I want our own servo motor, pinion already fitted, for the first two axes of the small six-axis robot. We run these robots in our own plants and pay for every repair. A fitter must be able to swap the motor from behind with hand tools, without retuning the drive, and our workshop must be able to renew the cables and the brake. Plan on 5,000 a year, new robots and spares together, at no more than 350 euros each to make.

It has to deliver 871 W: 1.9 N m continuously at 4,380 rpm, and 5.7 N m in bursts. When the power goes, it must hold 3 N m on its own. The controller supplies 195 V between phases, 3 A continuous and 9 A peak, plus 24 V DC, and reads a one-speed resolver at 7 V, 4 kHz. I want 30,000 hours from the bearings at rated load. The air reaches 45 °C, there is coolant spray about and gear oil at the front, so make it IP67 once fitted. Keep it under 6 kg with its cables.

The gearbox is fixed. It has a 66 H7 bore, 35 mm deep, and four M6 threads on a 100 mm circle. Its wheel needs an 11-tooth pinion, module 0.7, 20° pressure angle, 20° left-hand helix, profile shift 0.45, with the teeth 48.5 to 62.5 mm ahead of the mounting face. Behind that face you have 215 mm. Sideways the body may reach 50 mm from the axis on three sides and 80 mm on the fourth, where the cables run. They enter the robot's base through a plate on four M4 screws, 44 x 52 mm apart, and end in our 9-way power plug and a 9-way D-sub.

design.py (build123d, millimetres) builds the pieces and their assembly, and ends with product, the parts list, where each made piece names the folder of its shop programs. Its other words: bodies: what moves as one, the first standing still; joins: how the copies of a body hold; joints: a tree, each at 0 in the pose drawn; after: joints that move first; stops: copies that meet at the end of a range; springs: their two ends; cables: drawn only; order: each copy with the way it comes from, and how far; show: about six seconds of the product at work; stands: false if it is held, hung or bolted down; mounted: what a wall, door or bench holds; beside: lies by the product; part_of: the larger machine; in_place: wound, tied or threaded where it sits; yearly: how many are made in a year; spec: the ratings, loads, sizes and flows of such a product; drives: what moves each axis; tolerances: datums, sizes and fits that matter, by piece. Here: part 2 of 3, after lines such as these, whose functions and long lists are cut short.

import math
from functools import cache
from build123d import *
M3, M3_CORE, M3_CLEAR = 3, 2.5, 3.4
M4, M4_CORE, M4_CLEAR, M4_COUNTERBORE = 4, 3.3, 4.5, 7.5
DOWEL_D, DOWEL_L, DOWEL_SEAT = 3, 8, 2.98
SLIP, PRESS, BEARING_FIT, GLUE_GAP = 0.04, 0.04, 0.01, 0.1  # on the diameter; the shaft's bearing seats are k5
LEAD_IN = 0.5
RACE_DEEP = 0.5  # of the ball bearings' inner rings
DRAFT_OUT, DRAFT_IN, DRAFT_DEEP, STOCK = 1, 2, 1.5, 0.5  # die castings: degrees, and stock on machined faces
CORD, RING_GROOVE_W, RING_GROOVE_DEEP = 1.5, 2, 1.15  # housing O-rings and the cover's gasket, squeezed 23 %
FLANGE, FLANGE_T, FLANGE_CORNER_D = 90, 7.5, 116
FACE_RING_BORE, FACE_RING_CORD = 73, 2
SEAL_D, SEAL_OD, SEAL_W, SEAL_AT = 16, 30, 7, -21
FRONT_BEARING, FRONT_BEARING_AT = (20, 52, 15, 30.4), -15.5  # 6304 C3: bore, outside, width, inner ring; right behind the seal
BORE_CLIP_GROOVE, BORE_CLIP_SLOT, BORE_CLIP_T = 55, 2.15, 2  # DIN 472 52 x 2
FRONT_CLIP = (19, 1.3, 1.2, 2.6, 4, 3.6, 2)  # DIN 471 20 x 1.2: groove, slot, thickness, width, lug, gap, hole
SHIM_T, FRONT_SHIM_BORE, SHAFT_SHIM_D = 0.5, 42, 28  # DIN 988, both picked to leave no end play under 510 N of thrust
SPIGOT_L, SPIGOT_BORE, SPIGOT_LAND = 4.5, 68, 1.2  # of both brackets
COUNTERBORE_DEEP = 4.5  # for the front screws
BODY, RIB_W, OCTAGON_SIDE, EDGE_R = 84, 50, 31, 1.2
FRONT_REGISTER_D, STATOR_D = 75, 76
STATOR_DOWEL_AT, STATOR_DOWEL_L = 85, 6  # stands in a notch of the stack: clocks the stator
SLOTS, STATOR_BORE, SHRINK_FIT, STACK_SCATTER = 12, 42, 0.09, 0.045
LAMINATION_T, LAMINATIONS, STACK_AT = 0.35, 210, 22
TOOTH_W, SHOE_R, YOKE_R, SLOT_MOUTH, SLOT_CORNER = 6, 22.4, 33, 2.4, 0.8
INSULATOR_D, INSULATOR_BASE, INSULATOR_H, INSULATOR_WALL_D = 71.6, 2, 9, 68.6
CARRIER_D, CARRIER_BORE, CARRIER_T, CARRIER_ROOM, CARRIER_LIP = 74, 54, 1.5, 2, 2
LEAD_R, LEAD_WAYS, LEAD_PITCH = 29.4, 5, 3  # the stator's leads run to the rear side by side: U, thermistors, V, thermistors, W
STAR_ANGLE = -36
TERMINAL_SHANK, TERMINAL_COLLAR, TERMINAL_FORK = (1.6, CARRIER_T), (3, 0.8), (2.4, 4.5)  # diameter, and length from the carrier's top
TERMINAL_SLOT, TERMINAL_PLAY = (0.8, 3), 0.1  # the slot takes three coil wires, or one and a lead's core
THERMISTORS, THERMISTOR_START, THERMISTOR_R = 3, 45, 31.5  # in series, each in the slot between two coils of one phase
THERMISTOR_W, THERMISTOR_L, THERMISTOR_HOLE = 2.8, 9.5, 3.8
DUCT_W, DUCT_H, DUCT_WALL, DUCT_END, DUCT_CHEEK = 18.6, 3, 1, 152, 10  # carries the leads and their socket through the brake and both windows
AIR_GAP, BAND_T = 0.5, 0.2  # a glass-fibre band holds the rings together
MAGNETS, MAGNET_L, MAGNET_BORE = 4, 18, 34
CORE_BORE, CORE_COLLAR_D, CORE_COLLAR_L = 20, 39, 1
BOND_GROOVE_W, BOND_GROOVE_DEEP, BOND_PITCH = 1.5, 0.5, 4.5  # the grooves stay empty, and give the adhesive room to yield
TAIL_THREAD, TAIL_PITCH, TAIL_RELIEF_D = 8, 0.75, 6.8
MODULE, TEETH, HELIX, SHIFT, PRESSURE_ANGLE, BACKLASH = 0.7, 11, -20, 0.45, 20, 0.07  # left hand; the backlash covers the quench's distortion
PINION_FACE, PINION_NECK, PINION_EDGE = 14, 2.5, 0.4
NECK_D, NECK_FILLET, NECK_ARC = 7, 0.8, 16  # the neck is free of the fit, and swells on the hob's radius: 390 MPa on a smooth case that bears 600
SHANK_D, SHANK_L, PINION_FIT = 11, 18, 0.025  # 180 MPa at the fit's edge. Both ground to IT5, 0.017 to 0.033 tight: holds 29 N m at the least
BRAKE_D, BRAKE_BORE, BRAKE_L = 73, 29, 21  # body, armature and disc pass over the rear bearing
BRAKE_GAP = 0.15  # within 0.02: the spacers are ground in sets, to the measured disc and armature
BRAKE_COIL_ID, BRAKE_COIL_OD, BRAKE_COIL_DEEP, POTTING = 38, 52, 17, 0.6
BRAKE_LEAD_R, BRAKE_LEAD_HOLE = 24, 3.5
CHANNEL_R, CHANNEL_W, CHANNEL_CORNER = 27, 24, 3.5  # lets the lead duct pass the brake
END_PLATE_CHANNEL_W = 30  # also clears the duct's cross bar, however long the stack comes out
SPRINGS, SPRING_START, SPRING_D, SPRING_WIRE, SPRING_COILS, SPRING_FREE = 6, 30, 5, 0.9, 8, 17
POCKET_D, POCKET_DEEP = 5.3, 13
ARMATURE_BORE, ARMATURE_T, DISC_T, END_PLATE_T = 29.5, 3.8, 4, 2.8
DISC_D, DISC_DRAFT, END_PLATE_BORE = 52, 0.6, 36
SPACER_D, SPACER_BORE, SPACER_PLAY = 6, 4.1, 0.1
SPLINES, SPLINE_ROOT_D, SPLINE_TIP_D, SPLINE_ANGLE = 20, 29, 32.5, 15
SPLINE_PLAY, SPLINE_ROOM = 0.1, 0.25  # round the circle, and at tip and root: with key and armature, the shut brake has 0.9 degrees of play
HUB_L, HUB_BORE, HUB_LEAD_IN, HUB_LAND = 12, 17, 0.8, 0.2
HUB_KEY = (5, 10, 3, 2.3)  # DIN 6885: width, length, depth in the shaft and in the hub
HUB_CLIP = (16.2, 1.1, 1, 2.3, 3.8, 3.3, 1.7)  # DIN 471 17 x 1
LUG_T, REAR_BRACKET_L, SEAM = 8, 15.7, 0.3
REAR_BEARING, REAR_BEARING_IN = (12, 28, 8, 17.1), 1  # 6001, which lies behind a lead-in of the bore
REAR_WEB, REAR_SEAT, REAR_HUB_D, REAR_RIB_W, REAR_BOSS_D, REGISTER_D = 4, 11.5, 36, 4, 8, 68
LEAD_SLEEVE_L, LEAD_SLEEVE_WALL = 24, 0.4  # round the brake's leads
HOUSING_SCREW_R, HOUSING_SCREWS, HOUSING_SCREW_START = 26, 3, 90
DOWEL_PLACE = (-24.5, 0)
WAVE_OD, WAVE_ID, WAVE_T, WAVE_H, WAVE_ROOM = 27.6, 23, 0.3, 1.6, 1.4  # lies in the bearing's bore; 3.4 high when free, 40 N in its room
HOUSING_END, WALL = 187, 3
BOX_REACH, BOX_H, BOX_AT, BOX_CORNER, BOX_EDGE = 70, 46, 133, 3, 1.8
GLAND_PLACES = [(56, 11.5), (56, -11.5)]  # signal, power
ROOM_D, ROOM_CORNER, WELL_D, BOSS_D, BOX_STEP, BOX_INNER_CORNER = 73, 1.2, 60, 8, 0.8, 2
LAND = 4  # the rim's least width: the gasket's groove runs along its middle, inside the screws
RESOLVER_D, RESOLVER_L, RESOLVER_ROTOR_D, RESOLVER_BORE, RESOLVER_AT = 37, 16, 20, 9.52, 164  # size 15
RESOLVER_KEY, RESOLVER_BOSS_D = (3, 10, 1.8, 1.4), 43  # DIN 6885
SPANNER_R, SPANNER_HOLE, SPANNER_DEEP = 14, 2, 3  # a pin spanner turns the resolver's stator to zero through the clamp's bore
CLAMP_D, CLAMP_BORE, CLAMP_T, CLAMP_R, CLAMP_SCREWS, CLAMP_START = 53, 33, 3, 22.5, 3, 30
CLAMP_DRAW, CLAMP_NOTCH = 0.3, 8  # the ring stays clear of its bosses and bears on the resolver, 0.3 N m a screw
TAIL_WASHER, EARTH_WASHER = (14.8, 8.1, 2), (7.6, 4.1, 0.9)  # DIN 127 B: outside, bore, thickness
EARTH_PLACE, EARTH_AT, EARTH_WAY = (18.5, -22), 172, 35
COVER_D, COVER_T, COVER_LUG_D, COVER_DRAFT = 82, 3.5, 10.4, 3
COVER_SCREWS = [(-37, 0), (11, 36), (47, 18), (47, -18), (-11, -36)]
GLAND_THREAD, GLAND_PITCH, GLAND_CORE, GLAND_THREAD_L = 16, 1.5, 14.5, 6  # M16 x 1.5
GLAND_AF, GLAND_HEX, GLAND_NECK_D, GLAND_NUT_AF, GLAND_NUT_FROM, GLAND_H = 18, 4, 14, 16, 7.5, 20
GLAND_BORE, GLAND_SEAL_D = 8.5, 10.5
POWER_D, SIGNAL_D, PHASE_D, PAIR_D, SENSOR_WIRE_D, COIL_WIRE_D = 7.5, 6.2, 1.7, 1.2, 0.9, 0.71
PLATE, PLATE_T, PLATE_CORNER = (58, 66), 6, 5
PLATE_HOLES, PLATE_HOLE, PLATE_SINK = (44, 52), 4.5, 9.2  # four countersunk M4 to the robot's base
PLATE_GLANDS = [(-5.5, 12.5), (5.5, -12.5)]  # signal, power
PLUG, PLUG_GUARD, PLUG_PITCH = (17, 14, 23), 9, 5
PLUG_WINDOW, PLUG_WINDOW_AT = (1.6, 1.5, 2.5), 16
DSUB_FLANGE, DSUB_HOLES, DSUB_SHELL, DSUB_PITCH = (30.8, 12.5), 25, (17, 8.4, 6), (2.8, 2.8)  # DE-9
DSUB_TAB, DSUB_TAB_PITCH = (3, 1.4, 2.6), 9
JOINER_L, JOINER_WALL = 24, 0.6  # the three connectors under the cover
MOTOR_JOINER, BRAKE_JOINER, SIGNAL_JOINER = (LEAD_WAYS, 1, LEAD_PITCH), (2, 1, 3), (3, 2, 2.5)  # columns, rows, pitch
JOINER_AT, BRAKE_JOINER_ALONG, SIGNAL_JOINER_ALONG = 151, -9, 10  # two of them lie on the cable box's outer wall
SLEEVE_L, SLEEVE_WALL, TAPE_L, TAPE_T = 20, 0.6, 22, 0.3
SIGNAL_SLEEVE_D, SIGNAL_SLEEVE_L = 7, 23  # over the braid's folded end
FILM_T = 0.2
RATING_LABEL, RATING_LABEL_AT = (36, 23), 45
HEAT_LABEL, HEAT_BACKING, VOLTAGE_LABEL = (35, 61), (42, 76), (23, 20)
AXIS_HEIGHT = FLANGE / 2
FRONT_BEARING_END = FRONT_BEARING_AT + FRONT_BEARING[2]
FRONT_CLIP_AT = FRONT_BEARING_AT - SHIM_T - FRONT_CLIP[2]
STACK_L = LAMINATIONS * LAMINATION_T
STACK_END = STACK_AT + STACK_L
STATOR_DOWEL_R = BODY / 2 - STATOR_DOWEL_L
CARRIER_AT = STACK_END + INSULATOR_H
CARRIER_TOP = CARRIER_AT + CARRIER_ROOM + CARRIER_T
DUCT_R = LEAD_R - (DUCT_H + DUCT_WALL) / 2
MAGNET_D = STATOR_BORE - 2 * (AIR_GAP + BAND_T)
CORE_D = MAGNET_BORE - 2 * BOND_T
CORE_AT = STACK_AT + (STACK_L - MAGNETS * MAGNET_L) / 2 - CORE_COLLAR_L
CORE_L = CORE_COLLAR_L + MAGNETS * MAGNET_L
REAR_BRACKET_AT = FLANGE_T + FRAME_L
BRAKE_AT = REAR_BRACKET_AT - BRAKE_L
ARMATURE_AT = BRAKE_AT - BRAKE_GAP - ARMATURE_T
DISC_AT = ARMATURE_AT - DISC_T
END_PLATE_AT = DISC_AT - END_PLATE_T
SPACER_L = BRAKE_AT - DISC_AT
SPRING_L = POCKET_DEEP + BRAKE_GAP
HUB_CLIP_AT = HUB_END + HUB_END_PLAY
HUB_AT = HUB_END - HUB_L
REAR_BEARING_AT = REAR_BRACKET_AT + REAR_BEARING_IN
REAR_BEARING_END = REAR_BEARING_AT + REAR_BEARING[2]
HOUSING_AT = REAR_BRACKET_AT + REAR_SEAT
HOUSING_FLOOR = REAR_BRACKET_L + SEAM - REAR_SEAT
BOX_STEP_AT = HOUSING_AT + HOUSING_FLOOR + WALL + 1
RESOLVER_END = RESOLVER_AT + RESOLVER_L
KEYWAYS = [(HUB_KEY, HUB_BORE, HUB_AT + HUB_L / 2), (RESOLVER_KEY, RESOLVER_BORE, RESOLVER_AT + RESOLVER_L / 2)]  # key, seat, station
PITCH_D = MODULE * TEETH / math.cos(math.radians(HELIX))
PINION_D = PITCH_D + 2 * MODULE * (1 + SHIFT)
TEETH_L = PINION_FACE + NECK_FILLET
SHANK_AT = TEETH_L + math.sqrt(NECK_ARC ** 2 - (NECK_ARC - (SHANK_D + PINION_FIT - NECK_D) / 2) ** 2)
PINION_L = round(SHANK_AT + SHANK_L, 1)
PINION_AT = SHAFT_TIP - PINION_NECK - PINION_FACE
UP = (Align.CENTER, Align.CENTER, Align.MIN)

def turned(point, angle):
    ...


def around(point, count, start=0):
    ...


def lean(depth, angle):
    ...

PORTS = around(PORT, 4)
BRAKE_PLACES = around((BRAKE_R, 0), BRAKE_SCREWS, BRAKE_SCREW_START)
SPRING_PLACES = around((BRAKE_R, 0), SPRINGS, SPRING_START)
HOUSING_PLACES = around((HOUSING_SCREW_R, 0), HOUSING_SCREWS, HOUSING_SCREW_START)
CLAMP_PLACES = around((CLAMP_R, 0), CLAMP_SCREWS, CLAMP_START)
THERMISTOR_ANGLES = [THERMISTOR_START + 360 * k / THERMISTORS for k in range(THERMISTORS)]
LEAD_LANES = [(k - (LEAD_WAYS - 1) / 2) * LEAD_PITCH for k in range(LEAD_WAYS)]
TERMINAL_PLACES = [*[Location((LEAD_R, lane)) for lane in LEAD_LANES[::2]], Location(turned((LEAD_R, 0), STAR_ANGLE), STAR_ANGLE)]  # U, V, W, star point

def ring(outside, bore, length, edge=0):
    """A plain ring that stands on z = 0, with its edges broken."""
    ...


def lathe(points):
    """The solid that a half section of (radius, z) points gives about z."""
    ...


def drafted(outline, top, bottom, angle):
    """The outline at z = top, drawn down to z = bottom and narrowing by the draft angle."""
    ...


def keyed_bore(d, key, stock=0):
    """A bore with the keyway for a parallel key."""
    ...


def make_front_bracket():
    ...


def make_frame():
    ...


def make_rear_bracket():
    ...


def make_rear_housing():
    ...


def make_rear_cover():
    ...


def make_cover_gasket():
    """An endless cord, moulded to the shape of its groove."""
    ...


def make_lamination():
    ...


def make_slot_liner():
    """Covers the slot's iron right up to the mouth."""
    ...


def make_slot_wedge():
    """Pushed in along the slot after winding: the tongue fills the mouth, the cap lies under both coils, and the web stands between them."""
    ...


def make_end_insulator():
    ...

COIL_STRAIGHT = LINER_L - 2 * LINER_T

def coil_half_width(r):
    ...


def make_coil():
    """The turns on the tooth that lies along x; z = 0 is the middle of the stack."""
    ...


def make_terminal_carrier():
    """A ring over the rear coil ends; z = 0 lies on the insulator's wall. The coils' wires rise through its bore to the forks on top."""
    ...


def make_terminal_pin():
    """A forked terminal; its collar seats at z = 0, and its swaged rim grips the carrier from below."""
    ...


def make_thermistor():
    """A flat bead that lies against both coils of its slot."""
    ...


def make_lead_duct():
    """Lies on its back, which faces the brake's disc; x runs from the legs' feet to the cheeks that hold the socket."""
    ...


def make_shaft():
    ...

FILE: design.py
def pinion_outline():
    """Involute teeth in the transverse plane."""
    alpha = math.atan(math.tan(math.radians(PRESSURE_ANGLE)) / math.cos(math.radians(HELIX)))
    base, root, tip = PITCH_D / 2 * math.cos(alpha), PITCH_D / 2 - MODULE * (1.25 - SHIFT), PINION_D / 2 + 0.05
    at_base = (math.pi / 2 + 2 * SHIFT * math.tan(math.radians(PRESSURE_ANGLE))) / TEETH - BACKLASH / PITCH_D + math.tan(alpha) - alpha
    radii = [base + (tip - base) * (k / 5) ** 1.5 for k in range(6)]
    flank = [(r, math.degrees(at_base - math.tan(math.acos(base / r)) + math.acos(base / r))) for r in radii]
    with BuildSketch() as outline:
        with BuildLine():
            for k in range(TEETH):
                middle, gap = 360 * k / TEETH, 360 * (k + 0.5) / TEETH
                rise = [turned((r, 0), middle - a) for r, a in flank]
                fall = [turned((r, 0), middle + a) for r, a in reversed(flank)]
                Spline(rise)
                Line(rise[-1], fall[0])
                Spline(fall)
                ThreePointArc(fall[-1], turned((root, 0), gap), turned(rise[0], 360 / TEETH))
        make_face()
    return outline.face()


def pinion_section():
    """Half section from the teeth to the shank's end; a third number is the radius of the hollow arc that leads on to the next point."""
    tip, neck, shank = PINION_D / 2, NECK_D / 2, (SHANK_D + PINION_FIT) / 2
    return [(tip - PINION_EDGE, 0), (tip, PINION_EDGE), (tip, PINION_FACE - PINION_EDGE), (tip - PINION_EDGE, PINION_FACE), (neck + NECK_FILLET, PINION_FACE, NECK_FILLET),
            (neck, TEETH_L, NECK_ARC), (shank, SHANK_AT), (shank, PINION_L - 1), (shank - LEAD_IN, PINION_L)]


def make_pinion():
    twist = math.degrees(lean(TEETH_L, HELIX) / (PITCH_D / 2))
    points = [(0, 0), *pinion_section(), (0, PINION_L), (0, 0)]
    with BuildPart() as pinion:
        add(Solid.extrude_linear_with_rotation(pinion_outline(), (0, 0, 0), (0, 0, TEETH_L), twist))
        with Locations((0, 0, TEETH_L)):
            Cylinder(SHANK_D, PINION_L, align=UP)
        with BuildSketch(Plane.XZ):  # the turned blank
            with BuildLine():
                for (r, z, *arc), end in zip(points, points[1:]):
                    RadiusArc((r, z), end[:2], arc[0]) if arc else Line((r, z), end[:2])
            make_face()
        revolve(axis=Axis.Z, mode=Mode.INTERSECT)
    return pinion.part


BOND_GROOVES = [CORE_COLLAR_L + (k + 1) * BOND_PITCH - BOND_GROOVE_W / 2 for k in range(round(MAGNETS * MAGNET_L / BOND_PITCH) - 1)]  # where each begins


def core_section():
    seat = CORE_D / 2
    return [(CORE_COLLAR_D / 2, 0), (CORE_COLLAR_D / 2, CORE_COLLAR_L), (seat, CORE_COLLAR_L), (seat, CORE_L - LEAD_IN), (seat - LEAD_IN, CORE_L)]


def make_rotor_core():
    bore = CORE_BORE / 2
    with BuildPart() as core:
        with BuildSketch(Plane.XZ):
            Polygon((bore + LEAD_IN, 0), *core_section(), (bore, CORE_L), (bore, LEAD_IN), align=None)
            with Locations(*[(CORE_D / 2 - BOND_GROOVE_DEEP, z) for z in BOND_GROOVES]):
                Rectangle(2 * BOND_GROOVE_DEEP, BOND_GROOVE_W, align=(Align.MIN, Align.MIN), mode=Mode.SUBTRACT)
        revolve(axis=Axis.Z)
    return core.part


# ---------------------------------------------------------------- brake

def brake_outline(bore, channel=CHANNEL_W):
    """The brake's outline, with the channel for the lead duct."""
    with BuildSketch() as outline:
        Circle(BRAKE_D / 2)
        Circle(bore / 2, mode=Mode.SUBTRACT)
        with Locations((CHANNEL_R + channel / 2, 0)):
            RectangleRounded(channel, channel, CHANNEL_CORNER, mode=Mode.SUBTRACT)
    return outline.sketch


def brake_pilot():
    """Half section of the brake body's back, which sits in the rear bracket's spigot and stays clear of its end."""
    pilot, step = (SPIGOT_BORE - SLIP) / 2, BRAKE_L - SPIGOT_L - SEAM
    return [(BRAKE_D / 2, step), (pilot, step), (pilot, BRAKE_L - LEAD_IN), (pilot - LEAD_IN, BRAKE_L)]


def make_brake_body():
    """The electromagnet's iron; z = 0 is its pole face."""
    with BuildPart() as body:
        extrude(brake_outline(BRAKE_BORE), BRAKE_L)
        add(lathe([*brake_pilot()[1:], (BRAKE_D, BRAKE_L), (BRAKE_D, brake_pilot()[0][1])]), mode=Mode.SUBTRACT)
        add(ring(BRAKE_COIL_OD, BRAKE_COIL_ID, BRAKE_COIL_DEEP), mode=Mode.SUBTRACT)
        with Locations(*SPRING_PLACES):
            Hole(POCKET_D / 2, POCKET_DEEP)
        with Locations(*BRAKE_PLACES):
            Hole(M4_CLEAR / 2)
        with Locations((BRAKE_LEAD_R, 0)):
            Hole(BRAKE_LEAD_HOLE / 2)
    return body.part


def make_brake_winding():
    with BuildPart() as winding:
        with Locations((0, 0, LEAD_IN + POTTING)):
            add(ring(BRAKE_COIL_OD - 2 * POTTING, BRAKE_COIL_ID + 2 * POTTING, BRAKE_COIL_DEEP - LEAD_IN - 2 * POTTING))
    return winding.part


def make_brake_potting():
    """Keeps the winding off the iron, and ends short of the pole face."""
    with BuildPart() as potting:
        with Locations((0, 0, LEAD_IN)):
            add(ring(BRAKE_COIL_OD - GLUE_GAP, BRAKE_COIL_ID + GLUE_GAP, BRAKE_COIL_DEEP - LEAD_IN, 0.3))
        add(make_brake_winding(), mode=Mode.SUBTRACT)
        with Locations((BRAKE_LEAD_R, 0, BRAKE_COIL_DEEP)):
            Hole(BRAKE_LEAD_HOLE / 2, POTTING)
    return potting.part


def make_armature():
    """Three reamed holes slide on the spacers and take the braking torque."""
    with BuildPart() as armature:
        extrude(brake_outline(ARMATURE_BORE), ARMATURE_T)
        with Locations(*BRAKE_PLACES):
            Hole((SPACER_D + SPACER_PLAY) / 2)
    return armature.part


def make_end_plate():
    with BuildPart() as plate:
        extrude(brake_outline(END_PLATE_BORE, END_PLATE_CHANNEL_W), END_PLATE_T)
        with Locations(*BRAKE_PLACES):
            Hole(M4_CLEAR / 2)
    return plate.part


def spline_outline(play=0, room=0):
    """Straight-flanked splines, as wide as their gaps at half height; play widens them, and room lifts tips and roots."""
    root, tip, middle = SPLINE_ROOT_D / 2 + room, SPLINE_TIP_D / 2 + room, (SPLINE_ROOT_D + SPLINE_TIP_D) / 4
    half = (math.pi * middle / SPLINES + play) / 2
    flank = [(r, half + lean(middle - r, SPLINE_ANGLE)) for r in (root, tip)]
    with BuildSketch() as outline:
        Polygon(*[turned(p, 360 * k / SPLINES) for k in range(SPLINES) for p in [*[(r, -y) for r, y in flank], *reversed(flank)]], align=None)
    return outline.sketch


def make_brake_disc(facing=0):
    """The moulding has facing stock on both sides."""
    with BuildSketch() as outline:
        Circle(DISC_D / 2)
        add(spline_outline(SPLINE_PLAY, SPLINE_ROOM), mode=Mode.SUBTRACT)
    return drafted(outline.sketch, DISC_T + facing, -facing, DISC_DRAFT)


def make_brake_hub():
    tip, cone = SPLINE_TIP_D / 2, HUB_L - HUB_LEAD_IN
    with BuildPart() as hub:
        extrude(spline_outline(), HUB_L)
        with BuildSketch(Plane.XZ):  # lead-in for the disc, with a land for the punch
            Polygon((tip - HUB_LAND, cone), (tip + 1, cone), (tip + 1, HUB_L), (tip - HUB_LAND - HUB_LEAD_IN, HUB_L), align=None)
        revolve(axis=Axis.Z, mode=Mode.SUBTRACT)
        extrude(keyed_bore(HUB_BORE, HUB_KEY), HUB_L, mode=Mode.SUBTRACT)
    return hub.part


def make_brake_spacer():
    return ring(SPACER_D, SPACER_BORE, SPACER_L)


def make_brake_spring():
    return ring(SPRING_D, SPRING_D - 2 * SPRING_WIRE, SPRING_L)


def make_resolver_clamp():
    with BuildPart() as clamp:
        with BuildSketch():
            Circle(CLAMP_D / 2)
            Circle(CLAMP_BORE / 2, mode=Mode.SUBTRACT)
            with Locations(*CLAMP_PLACES):
                Circle(M3_CLEAR / 2, mode=Mode.SUBTRACT)
            with Locations(EARTH_PLACE, *HOUSING_PLACES):  # these screws come out without loss of the resolver's zero
                Circle(CLAMP_NOTCH / 2, mode=Mode.SUBTRACT)
            with Locations((HOUSING_SCREW_R, 0)):  # for the brake's leads
                Circle(CLAMP_NOTCH / 2, mode=Mode.SUBTRACT)
        extrude(amount=CLAMP_T)
    return clamp.part


# ---------------------------------------------------------------- gland plate and labels

PLATE_PLACES = [(a * PLATE_HOLES[0] / 2, b * PLATE_HOLES[1] / 2) for a, b in ((1, 1), (-1, 1), (-1, -1), (1, -1))]


@cache
def plate_casting():
    """z = 0 is the glands' side, and the sealing face lies at the rear."""
    with BuildPart() as casting:
        with BuildSketch(Plane.XY.offset(PLATE_T + STOCK)):
            RectangleRounded(*PLATE, PLATE_CORNER)
        extrude(amount=-PLATE_T - STOCK, taper=DRAFT_IN)
        fillet(casting.faces().sort_by(Axis.Z)[0].edges(), EDGE_R)
        with Locations(*PLATE_GLANDS):
            Cone(GLAND_CORE / 2 - STOCK, GLAND_CORE / 2 - STOCK - 0.3, PLATE_T + STOCK, align=UP, mode=Mode.SUBTRACT)
    return casting.part


def make_gland_plate():
    with BuildPart() as plate:
        add(plate_casting())
        split(bisect_by=Plane.XY.offset(PLATE_T), keep=Keep.BOTTOM)
        with Locations(*PLATE_GLANDS):
            Hole(GLAND_THREAD / 2)
        with Locations(*[Location((*p, 0), (180, 0, 0)) for p in PLATE_PLACES]):
            CounterSinkHole(PLATE_HOLE / 2, PLATE_SINK / 2, counter_sink_angle=90)
    return plate.part


def film(size, corner):
    with BuildPart() as label:
        with BuildSketch():
            RectangleRounded(*size, corner)
        extrude(amount=FILM_T)
    return label.part


def make_rating_label():
    return film(RATING_LABEL, 2.5)


def make_heat_label():
    return film(HEAT_LABEL, 0.5)


def make_label_backing():
    return film(HEAT_BACKING, 0.5)


def make_voltage_label():
    return film(VOLTAGE_LABEL, 0.5)


# ---------------------------------------------------------------- bought parts, to their catalogue sizes

def make_screw(d, length, head_d, head_h, key, button=False):
    with BuildPart() as screw:
        Cylinder(head_d / 2, head_h, align=UP)
        fillet(screw.edges().sort_by(Axis.Z)[-1], 0.8 * head_h if button else 0.1 * d)
        with BuildSketch():
            Circle(d / 2)
        extrude(amount=-length)
        chamfer(screw.edges().sort_by(Axis.Z)[0], 0.12 * d)
        with BuildSketch(Plane.XY.offset(head_h)):
            RegularPolygon(key / 2, 6, major_radius=False)
        extrude(amount=-0.55 * head_h, mode=Mode.SUBTRACT)
    return screw.part


def hexagon(across, height):
    with BuildPart() as part:
        Cylinder(0.578 * across, height, align=UP)
        chamfer(part.edges().filter_by(GeomType.CIRCLE), 0.06 * across)
        with BuildSketch():
            RegularPolygon(across / 2, 6, major_radius=False)
        extrude(amount=height, mode=Mode.INTERSECT)
    return part.part


def make_tail_nut():
    with BuildPart() as nut:
        add(hexagon(13, 4))
        Hole(TAIL_THREAD / 2)
    return nut.part


def make_spring_washer(outside, bore, thickness):
    """Pressed flat, as it lies under a tightened screw."""
    with BuildPart() as washer:
        add(ring(outside, bore, thickness))
        with Locations(Location((-outside / 2, 0, thickness / 2), (30, 0, 0))):
            Box(outside, 0.4, 4 * thickness, mode=Mode.SUBTRACT)
    return washer.part


def ball_track(bearing, play=0):
    """The ring that the balls sweep."""
    bore, outside, width, shoulder = bearing
    ball = 0.15 * (outside - bore)
    with BuildPart() as track:
        with Locations((0, 0, width / 2)):
            Torus(shoulder / 2 - RACE_DEEP + ball, ball - play)
    return track.part


def make_inner_ring(bearing):
    bore, _, width, shoulder = bearing
    with BuildPart() as inner:
        add(ring(shoulder, bore, width, 0.3))
        add(ball_track(bearing), mode=Mode.SUBTRACT)
    return inner.part


def make_outer_ring(bearing):
    """The outer ring, with the balls and seals as one body."""
    _, outside, width, shoulder = bearing
    r, land, gap = outside / 2, outside / 2 - 0.07 * outside, shoulder / 2 + 0.1
    with BuildPart() as outer:
        add(lathe([(gap, 0.3), (land, 0.3), (land, 0), (r - 0.3, 0), (r, 0.3), (r, width - 0.3), (r - 0.3, width), (land, width), (land, width - 0.3), (gap, width - 0.3)]))
        add(ball_track(bearing, 0.05))
    return outer.part


def make_dowel(length):
    with BuildPart() as dowel:
        Cylinder(DOWEL_D / 2, length, align=UP)
        chamfer(dowel.edges().filter_by(GeomType.CIRCLE), 0.3)
    return dowel.part


def make_key(size):
    width, length, _, _ = size
    with BuildPart() as key:
        with BuildSketch():
            SlotOverall(length, width)
        extrude(amount=width)
        chamfer(key.faces().sort_by(Axis.Z)[0].edges() + key.faces().sort_by(Axis.Z)[-1].edges(), 0.2)
    return key.part


def make_resolver_stator():
    with BuildPart() as stator:
        add(ring(RESOLVER_D - SLIP, RESOLVER_ROTOR_D + 0.6, RESOLVER_L, 0.3))
        with Locations((0, SPANNER_R, RESOLVER_L), (0, -SPANNER_R, RESOLVER_L)):
            Hole(SPANNER_HOLE / 2, SPANNER_DEEP)
    return stator.part


def make_resolver_rotor():
    with BuildPart() as rotor:
        add(ring(RESOLVER_ROTOR_D, RESOLVER_BORE, RESOLVER_L, 0.2))
        extrude(keyed_bore(RESOLVER_BORE, RESOLVER_KEY), RESOLVER_L, mode=Mode.SUBTRACT)
    return rotor.part


def make_o_ring(bore, cord):
    with BuildPart() as o_ring:
        Torus((bore + cord) / 2, cord / 2)
    return o_ring.part


def make_shaft_seal():
    """z = 0 is the air side; the open side with the garter spring faces the gear oil."""
    r, room = SEAL_D / 2, (SEAL_OD - SEAL_D) / 2
    case = [(0.93, 0), (1, 0.1), (1, 0.9), (0.93, 1), (0.76, 1), (0.72, 0.95), (0.72, 0.28)]
    lips = [(0.3, 0.28), (0.25, 0.42), (0.3, 0.56), (0.3, 0.76), (0.36, 0.8), (0.36, 0.88), (0.3, 0.95), (0.23, 0.95), (0, 0.72), (0.2, 0.28), (0.2, 0.2), (0, 0.1), (0, 0.04), (0.22, 0)]
    with BuildPart() as seal:
        with BuildSketch(Plane.XZ):
            Polygon(*[(r + a * room, b * SEAL_W) for a, b in case + lips], align=None)
            with Locations((r + 0.34 * room, 0.66 * SEAL_W)):
                Circle(0.07 * SEAL_W)
        revolve(axis=Axis.Z)
    return seal.part


def make_bore_circlip():
    outer, wide, lug, gap = BORE_CLIP_GROOVE / 2, 4.7, 6.7, 7.6
    with BuildPart() as clip:
        with BuildSketch():
            Circle(outer)
            with Locations((0, -0.2 * wide)):
                Circle(outer - 0.8 * wide, mode=Mode.SUBTRACT)
            with Locations(*[turned((0, lug / 2 - outer), a) for a in (-16.5, 16.5)]):
                Circle(lug / 2 - 0.05)
                Circle(1.25, mode=Mode.SUBTRACT)
            Rectangle(gap, 2 * outer, align=(Align.CENTER, Align.MAX), mode=Mode.SUBTRACT)
        extrude(amount=BORE_CLIP_T)
    return clip.part


def make_shaft_circlip(size):
    groove, _, thickness, wide, lug, gap, hole = size
    inner = groove / 2
    with BuildPart() as clip:
        with BuildSketch():
            with Locations((0, 0.2 * wide)):
                Circle(inner + 0.8 * wide)
            with Locations(*[turned((0, -inner - lug / 2), side * math.degrees((gap + lug) / (groove + lug))) for side in (-1, 1)]):
                Circle(lug / 2 - 0.05)
                Circle(hole / 2, mode=Mode.SUBTRACT)
            Circle(inner, mode=Mode.SUBTRACT)
            Rectangle(gap, 2 * inner, align=(Align.CENTER, Align.MAX), mode=Mode.SUBTRACT)
        extrude(amount=thickness)
    return clip.part


def make_wave_washer():
    wave = (WAVE_H - WAVE_T) / 2
    rims = [Edge.make_spline([(*turned((d / 2, 0), a), wave + wave * math.cos(math.radians(3 * a))) for a in range(0, 360, 10)], periodic=True) for d in (WAVE_ID, WAVE_OD)]
    with BuildPart() as washer:
        extrude(Face.make_surface_from_curves(*rims), amount=WAVE_T, dir=(0, 0, 1))
    return washer.part


LUG_SHEET, LUG_REACH, LUG_BARREL = 0.75, 11, 3.3  # crimp ring terminal M4


def make_earth_lug():
    with BuildPart() as lug:
        with BuildSketch():
            Circle(4)
            Rectangle(6.8, 2.8, align=(Align.MIN, Align.CENTER))
            Circle(2.15, mode=Mode.SUBTRACT)
        extrude(amount=LUG_SHEET)
        with BuildSketch(Plane.YZ.offset(LUG_REACH)):
            with Locations((0, LUG_BARREL / 2)):
                Circle(LUG_BARREL / 2)
                Circle(LUG_BARREL / 2 - LUG_SHEET, mode=Mode.SUBTRACT)
        extrude(amount=-4.8)
    return lug.part


GLAND_SEAL_FROM = GLAND_NUT_FROM + 1.5


def make_gland_body():
    """The hexagon seats at z = 0, and the thread points to -z."""
    r = GLAND_THREAD / 2
    with BuildPart() as body:
        add(hexagon(GLAND_AF, GLAND_HEX))
        add(lathe([(0, -GLAND_THREAD_L), (r - 0.7, -GLAND_THREAD_L), (r, 0.7 - GLAND_THREAD_L), (r, GLAND_HEX + 1), (GLAND_NECK_D / 2, GLAND_HEX + 1),
                   (GLAND_NECK_D / 2, GLAND_H - 6), (0, GLAND_H - 6)]))
        Hole(GLAND_BORE / 2)
        with Locations((0, 0, GLAND_SEAL_FROM)):
            Cylinder(GLAND_SEAL_D / 2, GLAND_H, align=UP, mode=Mode.SUBTRACT)
    return body.part


def make_gland_nut():
    with BuildPart() as nut:
        with Locations((0, 0, GLAND_NUT_FROM)):
            Cylinder(GLAND_NUT_AF / 2 - 0.1, GLAND_H - GLAND_NUT_FROM, align=UP)
            fillet(nut.edges().sort_by(Axis.Z)[-1], 2.8)
            add(hexagon(GLAND_NUT_AF, 4.5))
        add(lathe([(0, 0), (GLAND_NECK_D / 2, 0), (GLAND_NECK_D / 2, GLAND_H - 5), (GLAND_SEAL_D / 2, GLAND_H - 3), (GLAND_BORE / 2 + 0.3, GLAND_H - 1),
                   (GLAND_BORE / 2 + 0.3, GLAND_H), (0, GLAND_H)]), mode=Mode.SUBTRACT)
    return nut.part


def make_gland_seal(cable_d):
    r, mouth = GLAND_SEAL_D / 2, GLAND_BORE / 2 + 0.3
    return lathe([(cable_d / 2, GLAND_SEAL_FROM), (r, GLAND_SEAL_FROM), (r, GLAND_H - 3), (mouth, GLAND_H - 1), (mouth - 0.2, GLAND_H + 1), (cable_d / 2, GLAND_H + 1)])


def grid(columns, rows, pitch_x, pitch_y):
    return [((i - (columns - 1) / 2) * pitch_x, (j - (rows - 1) / 2) * pitch_y) for j in range(rows) for i in range(columns)]


PLUG_WAYS = grid(3, 3, PLUG_PITCH, PLUG_PITCH - 0.5)
PLUG_PINS = [PLUG_WAYS[k] for k in (6, 7, 8, 2, 4, 0, 1, 5)]  # in the order of the cores; one way stays empty


def make_power_plug():
    """Nine ways, with a guard on each side of the pins and a latch on top; the wires enter at z = 0."""
    width, height, length = PLUG
    with BuildPart() as plug:
        Box(width, height, length, align=UP)
        fillet(plug.edges().filter_by(Axis.Z), 0.5)
        with Locations(*[(side * (width / 2 - 0.9), 0, length - 1) for side in (-1, 1)]):
            Box(2.6, height + 0.6, PLUG_GUARD + 1, align=UP)
        with Locations((0, height / 2, 7)):  # the latch stands on a hinge block
            Box(7, 2, 3, align=(Align.CENTER, Align.MIN, Align.MIN))
        with Locations((0, height / 2 + 1, 7)):
            Box(7, 1.2, length - 9, align=(Align.CENTER, Align.MIN, Align.MIN))
            Box(3.2, 1.2, length + PLUG_GUARD - 7, align=(Align.CENTER, Align.MIN, Align.MIN))
        with Locations(*[(side * width / 2, 0, PLUG_WINDOW_AT) for side in (-1, 1)]):  # windows in which the contacts' retainer latches
            Box(*PLUG_WINDOW, mode=Mode.SUBTRACT)
        with Locations(*[(side * (width / 2 - 0.8), 0.8 - height / 2, 0) for side in (-1, 1)]):  # two nibs at the wire end
            Box(1.6, 1.6, 3)
        with Locations(*PLUG_WAYS):
            Hole(1.4, 3)
    return plug.part


def make_plug_pin():
    with BuildPart() as pin:
        Cylinder(0.8, PLUG_GUARD - 2, align=UP)
        fillet(pin.edges().sort_by(Axis.Z)[-1], 0.6)
    return pin.part


def dsub_outline(inset):
    with BuildSketch() as outline:
        Trapezoid(DSUB_SHELL[0] + 1 - 2 * inset, DSUB_SHELL[1] - 2 * inset, 80)
        fillet(outline.vertices(), 2.5 - inset)
    return outline.sketch


DSUB_REAR = 8
DSUB_WAYS = [(x, -DSUB_PITCH[1] / 2) for x, _ in grid(5, 1, *DSUB_PITCH)] + [(x, DSUB_PITCH[1] / 2) for x, _ in grid(4, 1, *DSUB_PITCH)]


def make_dsub_shell():
    with BuildPart() as shell:
        with BuildSketch():
            RectangleRounded(*DSUB_FLANGE, 1)
            with GridLocations(DSUB_HOLES, 0, 2, 1):
                Circle(1.5, mode=Mode.SUBTRACT)
        extrude(amount=-0.8)
        extrude(dsub_outline(-0.4), DSUB_SHELL[2])
        extrude(dsub_outline(-1), -DSUB_REAR / 2)
        with GridLocations(DSUB_TAB_PITCH, DSUB_FLANGE[1] - DSUB_TAB[1], 2, 2):  # four tabs are folded over the flange and hold the shell's halves together
            Box(*DSUB_TAB)
        extrude(dsub_outline(0), DSUB_REAR, both=True, mode=Mode.SUBTRACT)
    return shell.part


def make_dsub_insert():
    with BuildPart() as insert:
        extrude(dsub_outline(0), -DSUB_REAR)
        with BuildSketch():
            with Locations(*DSUB_WAYS):
                Circle(0.5)
        extrude(amount=DSUB_SHELL[2] - 1)
    return insert.part


def joiner_ways(joiner):
    columns, rows, pitch = joiner
    return grid(columns, rows, pitch, pitch)


def joiner_size(joiner):
    columns, rows, pitch = joiner
    return columns * pitch + 2 * JOINER_WALL, rows * pitch + 2 * JOINER_WALL


def make_joiner_half(joiner, socket):
    """One half of a keyed wire-to-wire connector; z = 0 is the socket's wire end."""
    (width, height), pitch, half = joiner_size(joiner), joiner[2], JOINER_L / 2
    with BuildPart() as part:
        with BuildSketch(Plane.XY.offset(0 if socket else half)):
            RectangleRounded(width, height, 1)
        extrude(amount=half)
        with BuildSketch(Plane.XY.offset(half)):  # the plug's nose and its key
            Rectangle(width - 2, height - 2)
            with Locations((pitch / 2, height / 2 - 1)):
                Rectangle(1.5, 1)
        extrude(amount=-half / 2, mode=Mode.SUBTRACT if socket else Mode.ADD)
        with Locations(*[(*p, 0 if socket else JOINER_L) for p in joiner_ways(joiner)]):
            Cylinder(pitch / 3, 4, mode=Mode.SUBTRACT)
    return part.part


def make_lead_sleeve():
    """Keeps the brake's leads off the edges of their hole and of both windows."""
    return ring(BRAKE_LEAD_HOLE - GLUE_GAP, BRAKE_LEAD_HOLE - GLUE_GAP - 2 * LEAD_SLEEVE_WALL, LEAD_SLEEVE_L)


def make_tape():
    """Wound round both cables, which lie side by side along x."""
    with BuildPart() as tape:
        with BuildSketch():
            SlotCenterToCenter(TAPE_SPREAD, POWER_D + 2 * TAPE_T)
            SlotCenterToCenter(TAPE_SPREAD, POWER_D, mode=Mode.SUBTRACT)
        extrude(amount=TAPE_L)
    return tape.part


# ---------------------------------------------------------------- places

MOTOR = Plane((0, 0, AXIS_HEIGHT), x_dir=(0, 1, 0), z_dir=(1, 0, 0)).location
FORWARD = Rot(180, 0, 0)  # turns a piece's z toward the pinion
TAPE_SPREAD = (POWER_D + SIGNAL_D) / 2
TAPE_PLACE = Plane((-13, 70, 53), x_dir=(0.2, 0.55, 0.8), z_dir=(0.94, -0.34, 0)).location
PLATE_PLACE = Location((118.5, -169.5, 42.1), (167, 76, -115))
PLUG_PLACE = Location((251, -83, 36), (-62, -11, 189))
DSUB_PLACE = Location((266, -96, 18), (-50, -17, 194))
POWER_SLEEVE_PLACE = Plane((244, -135, 22), z_dir=(0.36, 0.92, 0.17)).location
SIGNAL_SLEEVE_PLACE = Plane((252, -153, 19), z_dir=(0.6, 0.78, -0.17)).location
POWER_BRAID_D, SIGNAL_BRAID_D = POWER_D - 1.3, SIGNAL_D - 1.2


def on_axis(station, place=(0, 0), angle=0):
    return MOTOR * Pos(*place, station) * Rot(0, 0, angle)


def at(location, x=0, y=0, z=0):
    return (location * Pos(x, y, z)).position


def way(location, x=0, y=0, z=1):
    return at(location, x, y, z) - at(location)

def on_box_wall(joiner, along):
    """A connector lies flat on the cable box's outer wall, bedded in silicone so that it can't shake."""
    wall = BOX_REACH - LAND - BOX_STEP - lean(BOX_STEP_AT - JOINER_AT, DRAFT_DEEP)
    return on_axis(JOINER_AT, (wall, along)) * Rot(0, DRAFT_DEEP, 0) * Pos(-joiner_size(joiner)[1] / 2, 0) * Rot(0, 0, 90)


RADIAL = Plane((0, 0, 0), x_dir=(0, 0, 1), z_dir=(1, 0, 0)).location  # turns a piece's z away from the axis, and its x to the rear
JOINER_PLACES = {MOTOR_JOINER: on_axis(DUCT_END, (LEAD_R, 0), 90), BRAKE_JOINER: on_box_wall(BRAKE_JOINER, BRAKE_JOINER_ALONG),
                 SIGNAL_JOINER: on_box_wall(SIGNAL_JOINER, SIGNAL_JOINER_ALONG)}
GLANDS = [*[on_axis(BOX_AT, p) * FORWARD for p in GLAND_PLACES], *[PLATE_PLACE * Pos(*p) * FORWARD for p in PLATE_GLANDS]]  # signal and power in turn
EARTH_LUG_PLACE = on_axis(EARTH_AT, EARTH_PLACE, EARTH_WAY)
THERMISTOR_END = STACK_END + INSULATOR_BASE
SLOT_ANGLES = [360 * (k + 0.5) / SLOTS for k in range(SLOTS)]

if __name__ == "__main__":
    lamination, liner, wedge, coil, insulator = make_lamination(), make_slot_liner(), make_slot_wedge(), make_coil(), make_end_insulator()
    magnet, thermistor = ring(MAGNET_D, MAGNET_BORE, MAGNET_L, 0.3), make_thermistor()
    spring, spacer, terminal, plug_pin = make_brake_spring(), make_brake_spacer(), make_terminal_pin(), make_plug_pin()
    gland_body, gland_nut, signal_seal, power_seal = make_gland_body(), make_gland_nut(), make_gland_seal(SIGNAL_D), make_gland_seal(POWER_D)
    screw_20, screw_12, screw_10, screw_8 = (make_screw(M4, length, 7, 4, 3) for length in (20, 12, 10, 8))
    brake_screw, clamp_screw = make_screw(M4, 40, 7.6, 2.2, 2.5, button=True), make_screw(M3, 8, 5.5, 3, 2.5)
    hub_key_place, resolver_key_place = (on_axis(station, (d / 2 - key[2], 0)) * RADIAL for key, d, station in KEYWAYS)
    groove_middle = SPIGOT_LAND + RING_GROOVE_W / 2
    assembly = Compound(children=[
        on_axis(0) * make_front_bracket(),  # Front bracket-1
        on_axis(FLANGE_T) * make_frame(),  # Frame-1
        on_axis(REAR_BRACKET_AT) * make_rear_bracket(),  # Rear bracket-1
        on_axis(HOUSING_AT) * make_rear_housing(),  # Rear housing-1
        on_axis(HOUSING_END) * make_rear_cover(),  # Rear cover-1
        on_axis(HOUSING_END - RING_GROOVE_DEEP / 2) * make_cover_gasket(),  # Cover gasket-1
        *[on_axis(COUNTERBORE_DEEP, p) * FORWARD * screw_12 for p in PORTS],  # Front screw
        *[on_axis(REAR_BRACKET_AT + LUG_T, p) * screw_20 for p in PORTS],  # Rear screw
        *[on_axis(HOUSING_AT + HOUSING_FLOOR, p) * screw_12 for p in HOUSING_PLACES],  # Housing screw
        *[on_axis(HOUSING_END + COVER_T, p) * screw_10 for p in COVER_SCREWS],  # Cover screw
        on_axis(HOUSING_AT + 3 - DOWEL_L, DOWEL_PLACE) * make_dowel(DOWEL_L),  # Dowel-1
        on_axis(STATOR_DOWEL_AT, (STATOR_DOWEL_R, 0)) * RADIAL * make_dowel(STATOR_DOWEL_L),  # Stator dowel-1
        on_axis(FLANGE_T + groove_middle) * make_o_ring(FRONT_REGISTER_D - 2.5, CORD),  # Front O-ring-1
        on_axis(REAR_BRACKET_AT - groove_middle) * make_o_ring(STATOR_D - 2.5, CORD),  # Rear O-ring-1
        on_axis(HOUSING_AT + 1 + RING_GROOVE_W / 2) * make_o_ring(REGISTER_D - 0.5, CORD),  # Housing O-ring-1
        on_axis(SEAL_AT) * FORWARD * make_shaft_seal(),  # Shaft seal-1
        on_axis(FRONT_BEARING_AT) * make_outer_ring(FRONT_BEARING),  # Front bearing outer-1
        on_axis(FRONT_BEARING_AT) * make_inner_ring(FRONT_BEARING),  # Front bearing inner-1
        on_axis(FRONT_BEARING_END) * ring(FRONT_BEARING[1] - GLUE_GAP, FRONT_SHIM_BORE, SHIM_T),  # Front shim-1
        on_axis(FRONT_BEARING_END + SHIM_T) * make_bore_circlip(),  # Bore circlip-1
        on_axis(FRONT_BEARING_AT - SHIM_T) * ring(SHAFT_SHIM_D, FRONT_BEARING[0] + GLUE_GAP, SHIM_T),  # Shaft shim-1
        on_axis(FRONT_CLIP_AT) * make_shaft_circlip(FRONT_CLIP),  # Front circlip-1
        on_axis(REAR_BEARING_AT) * make_outer_ring(REAR_BEARING),  # Rear bearing outer-1
        on_axis(REAR_BEARING_AT) * make_inner_ring(REAR_BEARING),  # Rear bearing inner-1
        on_axis(REAR_BEARING_END + (WAVE_ROOM - WAVE_H) / 2) * make_wave_washer(),  # Wave washer-1
        *[on_axis(STACK_AT + k * LAMINATION_T) * lamination for k in range(LAMINATIONS)],  # Stator lamination
        *[on_axis(STACK_AT - INSULATOR_BASE, angle=a) * liner for a in SLOT_ANGLES],  # Slot liner
        *[on_axis(STACK_AT - INSULATOR_BASE, angle=a) * wedge for a in SLOT_ANGLES],  # Slot wedge
        on_axis(STACK_AT) * FORWARD * insulator,  # End insulator-1
        on_axis(STACK_END) * insulator,  # End insulator-2
        *[on_axis(STACK_AT + STACK_L / 2, angle=360 * (k + 1) / SLOTS) * coil for k in range(SLOTS)],  # Stator coil
        on_axis(CARRIER_AT) * make_terminal_carrier(),  # Terminal carrier-1
        *[on_axis(CARRIER_TOP) * place * terminal for place in TERMINAL_PLACES],  # Terminal pin
        *[on_axis(THERMISTOR_END - THERMISTOR_L, turned((THERMISTOR_R, 0), a), a) * thermistor for a in THERMISTOR_ANGLES],  # Thermistor
        on_axis(CARRIER_TOP, (DUCT_R, 0)) * RADIAL * make_lead_duct(),  # Lead duct-1
        on_axis(0) * make_shaft(),  # Shaft-1
        on_axis(PINION_AT) * make_pinion(),  # Pinion-1
        on_axis(CORE_AT) * make_rotor_core(),  # Rotor core-1
        *[on_axis(CORE_AT + CORE_COLLAR_L + k * MAGNET_L) * magnet for k in range(MAGNETS)],  # Rotor magnet
        on_axis(CORE_AT + CORE_COLLAR_L) * ring(MAGNET_D + 2 * BAND_T, MAGNET_D + SLIP, MAGNETS * MAGNET_L),  # Rotor band-1
        hub_key_place * make_key(HUB_KEY),  # Hub key-1
        on_axis(HUB_AT) * make_brake_hub(),  # Brake hub-1
        on_axis(HUB_CLIP_AT) * make_shaft_circlip(HUB_CLIP),  # Shaft circlip-1
        on_axis(DISC_AT) * make_brake_disc(),  # Brake disc-1
        on_axis(BRAKE_AT) * make_brake_body(),  # Brake body-1
        on_axis(BRAKE_AT) * make_brake_winding(),  # Brake coil-1
        on_axis(BRAKE_AT) * make_brake_potting(),  # Brake coil potting-1
        *[on_axis(BRAKE_AT - BRAKE_GAP, p) * spring for p in SPRING_PLACES],  # Brake spring
        on_axis(ARMATURE_AT) * make_armature(),  # Brake armature-1
        *[on_axis(DISC_AT, p) * spacer for p in BRAKE_PLACES],  # Brake spacer
        on_axis(END_PLATE_AT) * make_end_plate(),  # Brake end plate-1
        *[on_axis(END_PLATE_AT, p) * FORWARD * brake_screw for p in BRAKE_PLACES],  # Brake screw
        on_axis(RESOLVER_AT) * make_resolver_stator(),  # Resolver stator-1
        on_axis(RESOLVER_AT) * make_resolver_rotor(),  # Resolver rotor-1
        resolver_key_place * make_key(RESOLVER_KEY),  # Resolver key-1
        on_axis(RESOLVER_END) * make_spring_washer(*TAIL_WASHER),  # Resolver washer-1
        on_axis(RESOLVER_END + TAIL_WASHER[2]) * make_tail_nut(),  # Resolver nut-1
        on_axis(RESOLVER_END) * make_resolver_clamp(),  # Resolver clamp-1
        *[on_axis(RESOLVER_END + CLAMP_T, p) * clamp_screw for p in CLAMP_PLACES],  # Clamp screw
        on_axis(BRAKE_AT + BRAKE_COIL_DEEP, (BRAKE_LEAD_R, 0)) * make_lead_sleeve(),  # Lead sleeve-1
        EARTH_LUG_PLACE * make_earth_lug(),  # Earth lug-1
        on_axis(EARTH_AT + LUG_SHEET, EARTH_PLACE) * make_spring_washer(*EARTH_WASHER),  # Earth washer-1
        on_axis(EARTH_AT + LUG_SHEET + EARTH_WASHER[2], EARTH_PLACE) * screw_8,  # Earth screw-1
        JOINER_PLACES[MOTOR_JOINER] * make_joiner_half(MOTOR_JOINER, True),  # Motor lead socket-1
        JOINER_PLACES[MOTOR_JOINER] * make_joiner_half(MOTOR_JOINER, False),  # Motor lead plug-1
        JOINER_PLACES[BRAKE_JOINER] * make_joiner_half(BRAKE_JOINER, True),  # Brake lead socket-1
        JOINER_PLACES[BRAKE_JOINER] * make_joiner_half(BRAKE_JOINER, False),  # Brake lead plug-1
        JOINER_PLACES[SIGNAL_JOINER] * make_joiner_half(SIGNAL_JOINER, True),  # Resolver lead socket-1
        JOINER_PLACES[SIGNAL_JOINER] * make_joiner_half(SIGNAL_JOINER, False),  # Resolver lead plug-1
        PLATE_PLACE * make_gland_plate(),  # Gland plate-1
        *[place * gland_body for place in GLANDS],  # Gland body
        *[place * gland_nut for place in GLANDS],  # Gland nut
        *[place * signal_seal for place in GLANDS[0::2]],  # Signal gland seal
        *[place * power_seal for place in GLANDS[1::2]],  # Power gland seal
        TAPE_PLACE * make_tape(),  # Cable tape-1
        POWER_SLEEVE_PLACE * ring(POWER_BRAID_D + 2 * SLEEVE_WALL, POWER_BRAID_D, SLEEVE_L),  # Power sleeve-1
        SIGNAL_SLEEVE_PLACE * ring(SIGNAL_SLEEVE_D, SIGNAL_BRAID_D, SIGNAL_SLEEVE_L, 0.3),  # Signal sleeve-1
        PLUG_PLACE * make_power_plug(),  # Power plug-1
        *[PLUG_PLACE * Pos(*p, PLUG[2]) * plug_pin for p in PLUG_PINS],  # Power plug pin
        DSUB_PLACE * make_dsub_shell(),  # Signal plug shell-1
        DSUB_PLACE * make_dsub_insert(),  # Signal plug insert-1
        Pos(RATING_LABEL_AT, 0, AXIS_HEIGHT + BODY / 2) * make_rating_label(),  # Rating label-1
        Pos(-107, -150, FACE_RING_CORD / 2) * make_o_ring(FACE_RING_BORE, FACE_RING_CORD),  # Flange O-ring-1
        Pos(-37, -171.5, 0) * make_label_backing(),  # Label backing-1
        Pos(-35, -171.5, FILM_T) * make_heat_label(),  # Heat label-1
        Pos(7.5, -197.5, 0) * make_voltage_label(),  # Voltage label-1
    ])


# ---------------------------------------------------------------- wiring

AHEAD, ASTERN, OUTWARD = Vector(-1, 0, 0), Vector(1, 0, 0), Vector(0, 1, 0)


def inside(x, y, station):
    return at(MOTOR, x, y, station)


def cable(d, finish, *stops):
    """Each stop is a point and the way in which the cable passes it; a bare point takes the way between its neighbours."""
    points = [s if isinstance(s, Vector) else s[0] for s in stops]
    ways = [points[k + 1] - points[k - 1] if isinstance(s, Vector) else s[1] for k, s in enumerate(stops)]
    return {"d": d, "finish": finish, "through": [["stator", [round(v, 2) for v in p], [round(v, 3) for v in w.normalized()]] for p, w in zip(points, ways)]}


JACKET_IN = 8  # the jackets end this far behind the cable box's front
POWER_LAY, SIGNAL_LAY = 2.2, 1.3  # the radii on which the cores lie in their jackets
LOW_TURN, HIGH_TURN = 182.5, 185  # the stations at which the motor's cores, and the brake's and resolver's leads, cross under the cover
SIGNAL_LOOP = [(-56, 80, 52), (-96, 61, 46), (-116, 24, 42), (-109, -32, 40), (-71, -89, 42), (-23, -123, 48), (41, -147, 56)]
POWER_LOOP = [(-58, 77, 44), (-97, 62, 36), (-119, 35, 31), (-121, -5, 28), (-108, -40, 28), (-82, -71, 29), (-21, -114, 33), (40, -149, 36)]
SIGNAL_BEYOND, POWER_BEYOND = (154, -179.5, 50), (160, -175, 29)
SIGNAL_STRIP = (Vector(197, -186, 38), Vector(1, -0.05, -0.3))  # where the jackets end and the braids show
POWER_STRIP = (Vector(198, -176, 24), Vector(1, 0.1, -0.1))
SIGNAL_BRAID_BOW, SIGNAL_TAIL_BOW = Vector(226, -173, 28), Vector(272, -120, 15)


def jacket(d, side, loop, beyond, strip):
    box, plate, taped = GLANDS[side], GLANDS[side + 2], (0.5 - side) * TAPE_SPREAD
    return cable(d, "black rubber", (at(box, z=-JACKET_IN), AHEAD), (at(box, z=GLAND_H + 3), AHEAD),
                 (at(TAPE_PLACE, taped, 0, TAPE_L), -way(TAPE_PLACE)), (at(TAPE_PLACE, taped), -way(TAPE_PLACE)), *[Vector(p) for p in loop],
                 (at(plate, z=GLAND_H + 3), -way(plate)), (at(plate, z=-PLATE_T - 2), -way(plate)), Vector(beyond), strip)


def braid(d, strip, sleeve, *bow):
    return cable(d, "#b9b190 paint", strip, *bow, (at(sleeve), way(sleeve)), (at(sleeve, z=SLEEVE_L - 2), way(sleeve)))


# Cores: diameter and colour. Power: U, V, W, brake + and -, thermistor twice, earth. Signal: R1, R2, S1, S3, S2, S4.
POWER_CORES = [(PHASE_D, "red"), (PHASE_D, "white"), (PHASE_D, "blue"), (PAIR_D, "yellow"), (PAIR_D, "black"), (PAIR_D, "grey"), (PAIR_D, "brown"), (PHASE_D, "green")]
SIGNAL_CORES = [(SENSOR_WIRE_D, colour) for colour in ("red", "white", "black", "white", "yellow", "grey")]


def tails(cores, sleeve, spread, plug, ways, depth, *bow):
    """The bare cores from a sleeve to the ways of a plug."""
    return [cable(d, f"{colour} plastic", (at(sleeve, *start, SLEEVE_L - 2), way(sleeve)), *[p + way(sleeve, *start, 0) for p in bow], (at(plug, *end, depth), way(plug)))
            for (d, colour), start, end in zip(cores, around((spread, 0), len(cores)), ways)]


def core_start(gland, spread, angle):
    """Where a core leaves its jacket in the cable box."""
    return inside(*gland, BOX_AT + JACKET_IN) + way(MOTOR, *turned((spread, 0), angle), 0), ASTERN


def contact(joiner, number, socket):
    """Where a wire ends in a way of a socket or a plug."""
    return at(JOINER_PLACES[joiner], *joiner_ways(joiner)[number], 2 if socket else JOINER_L - 2)


def wire(core, *stops):
    return cable(core[0], f"{core[1]} plastic", *stops)


def crossing(start, end, station):
    """The two stops between which a wire runs across at a station, on its way from start, to the rear, and forward again to end."""
    across = Vector(0, end.Y - start.Y, end.Z - start.Z).normalized()
    return [(Vector(station, p.Y, p.Z) + across * side * (station - p.X), across) for p, side in ((start, 1), (end, -1))]


def motor_core(core, angle, number):
    """From the power cable's jacket, over the box's inner wall, into the motor lead plug."""
    end = contact(MOTOR_JOINER, number, False)
    rise, mouth = inside(GLAND_PLACES[1][0], LEAD_LANES[number] - 2, DUCT_END + JOINER_L), end + ASTERN * 2
    return wire(core, core_start(GLAND_PLACES[1], POWER_LAY, angle), (rise, ASTERN), *crossing(rise, mouth, LOW_TURN), (mouth, AHEAD), (end, AHEAD))


def brake_wires(number):
    """From the jacket to the socket, and from the coil through the sleeve to the plug."""
    core, place, end = POWER_CORES[3 + number], (BRAKE_LEAD_R, 1.3 * (number - 0.5)), contact(BRAKE_JOINER, number, False)
    rise = inside(*place, RESOLVER_END)
    return [wire(core, core_start(GLAND_PLACES[1], POWER_LAY, 45 * (number - 1)), (contact(BRAKE_JOINER, number, True), ASTERN)),
            wire(core, (inside(*place, BRAKE_AT + BRAKE_COIL_DEEP - POTTING), ASTERN), (rise, ASTERN), *crossing(rise, end, HIGH_TURN), (end, AHEAD))]


def resolver_wires(number):
    """From the jacket to the socket, and from the resolver to the plug."""
    core, (row, column) = SIGNAL_CORES[number], divmod(number, SIGNAL_JOINER[0])
    start, end = inside(12.5, 1 + 2 * column + row, RESOLVER_END), contact(SIGNAL_JOINER, number, False)
    return [wire(core, core_start(GLAND_PLACES[0], SIGNAL_LAY, (1 - 2 * row) * (60 * column + 30) - 90), (contact(SIGNAL_JOINER, number, True), ASTERN)),
            wire(core, (start, ASTERN), *crossing(start, end, HIGH_TURN + (0.5 - row) * SENSOR_WIRE_D), (end, AHEAD))]


def earth_core():
    """Past the cover's boss to the ring lug."""
    (x, y), lug = GLAND_PLACES[1], EARTH_LUG_PLACE
    return wire(POWER_CORES[7], core_start((x, y), POWER_LAY, 225), (inside(x - 2, y + 1.5, EARTH_AT - 6), ASTERN), (inside(BODY / 2 + 3, y + 1.5, EARTH_AT + 2), -OUTWARD),
                (at(lug, LUG_REACH - 1, 0, LUG_BARREL / 2), -way(lug, 1, 0, 0)))


def phase_lead(phase):
    """From a terminal's fork along the duct to the socket."""
    return wire(POWER_CORES[phase], (inside(LEAD_R, LEAD_LANES[2 * phase], CARRIER_TOP + TERMINAL_FORK[1]), ASTERN), (contact(MOTOR_JOINER, 2 * phase, True), ASTERN))


def round_stator(r, angle, station, sense=1):
    return inside(*turned((r, 0), angle), station), way(MOTOR, *turned((0, sense), angle), 0)


def between(r, start, end, station, margin):
    """Stops on a circle, no more than a slot's pitch apart, from margin degrees after start to margin before end."""
    sense = math.copysign(1, end - start)
    span = max(abs(end - start) - 2 * margin, 0)
    count = math.ceil(span * SLOTS / 360)
    first = (start + end - sense * span) / 2
    return [round_stator(r, first + sense * span * k / max(count, 1), station, sense) for k in range(count + 1)]


def backward(stops):
    return [(point, -heading) for point, heading in reversed(stops)]


def thermistor_leads():
    """From the socket along the duct, round the carrier's rim from bead to bead, and back."""
    r, level = CARRIER_D / 2 - 1.5, CARRIER_TOP + 1

    def out_of(angle, side):
        place = turned((THERMISTOR_R, side * SENSOR_WIRE_D / 2), angle)
        return [(inside(*place, THERMISTOR_END), ASTERN), (inside(*place, CARRIER_TOP - 1), ASTERN), round_stator(r - 2, angle + 10 * side, level + 2, side)]

    def to_socket(angle, side, number):
        lane = LEAD_LANES[number]
        return [*out_of(angle, side), *between(r, angle, 0, level, 22), (inside(LEAD_R + 3.5, lane - 0.5 * side, level + 1.5), way(MOTOR, -1, 0.5 * side, 0.5)),
                (inside(LEAD_R, lane, level + 5.5), ASTERN), (contact(MOTOR_JOINER, number, True), ASTERN)]

    links = [[*out_of(a, 1), *between(r, a, b, level, 30), *backward(out_of(b, -1))] for a, b in zip(THERMISTOR_ANGLES, THERMISTOR_ANGLES[1:])]
    first, last = to_socket(THERMISTOR_ANGLES[0], -1, 3), to_socket(THERMISTOR_ANGLES[-1] - 360, 1, 1)
    return [wire((SENSOR_WIRE_D, colour), *stops) for colour, stops in zip(("grey", "blue", "blue", "brown"), (first, *links, last))]


def phase_links(phase):
    """Terminal, four coils in series, star point. The phase's coils are two neighbours and the two opposite them.
    Seen from the bore, those of U and W are wound clockwise, counter, counter, clockwise; those of V the other way round."""
    r, pitch, floor = SHOE_R + 1.6 + 0.8 * phase, 360 / SLOTS, TERMINAL_FORK[1] - TERMINAL_SLOT[1] + COIL_WIRE_D / 2
    crown = STACK_AT + (STACK_L + COIL_STRAIGHT) / 2 + coil_half_width(r)

    def from_tooth(start, end):
        return [round_stator(r, start, crown, math.copysign(1, end - start)), *between(r, start, end, CARRIER_AT - 0.5, pitch / 2)]

    def to_fork(tooth, angle, place, height):
        """Round the coil ends, up through the carrier's bore, and out into a fork."""
        place = on_axis(CARRIER_TOP) * place
        return [*from_tooth(tooth, angle), (at(place, r - LEAD_R - 0.7, 0, height - 3), ASTERN), (at(place, 0, 0, height), way(place, 1, 0, 0))]

    teeth = [pitch * (2 * phase + k) for k in (1, 2, 7, 8)]
    start = to_fork(teeth[0], math.degrees(LEAD_LANES[2 * phase] / r), TERMINAL_PLACES[phase], floor)
    links = [[*from_tooth(a, b), round_stator(r, b, crown)] for a, b in zip(teeth, teeth[1:])]
    star = to_fork(teeth[3], 360 + STAR_ANGLE, TERMINAL_PLACES[3], floor + (2 - phase) * COIL_WIRE_D)
    return [cable(COIL_WIRE_D, "copper", *stops) for stops in (start, *links, star)]
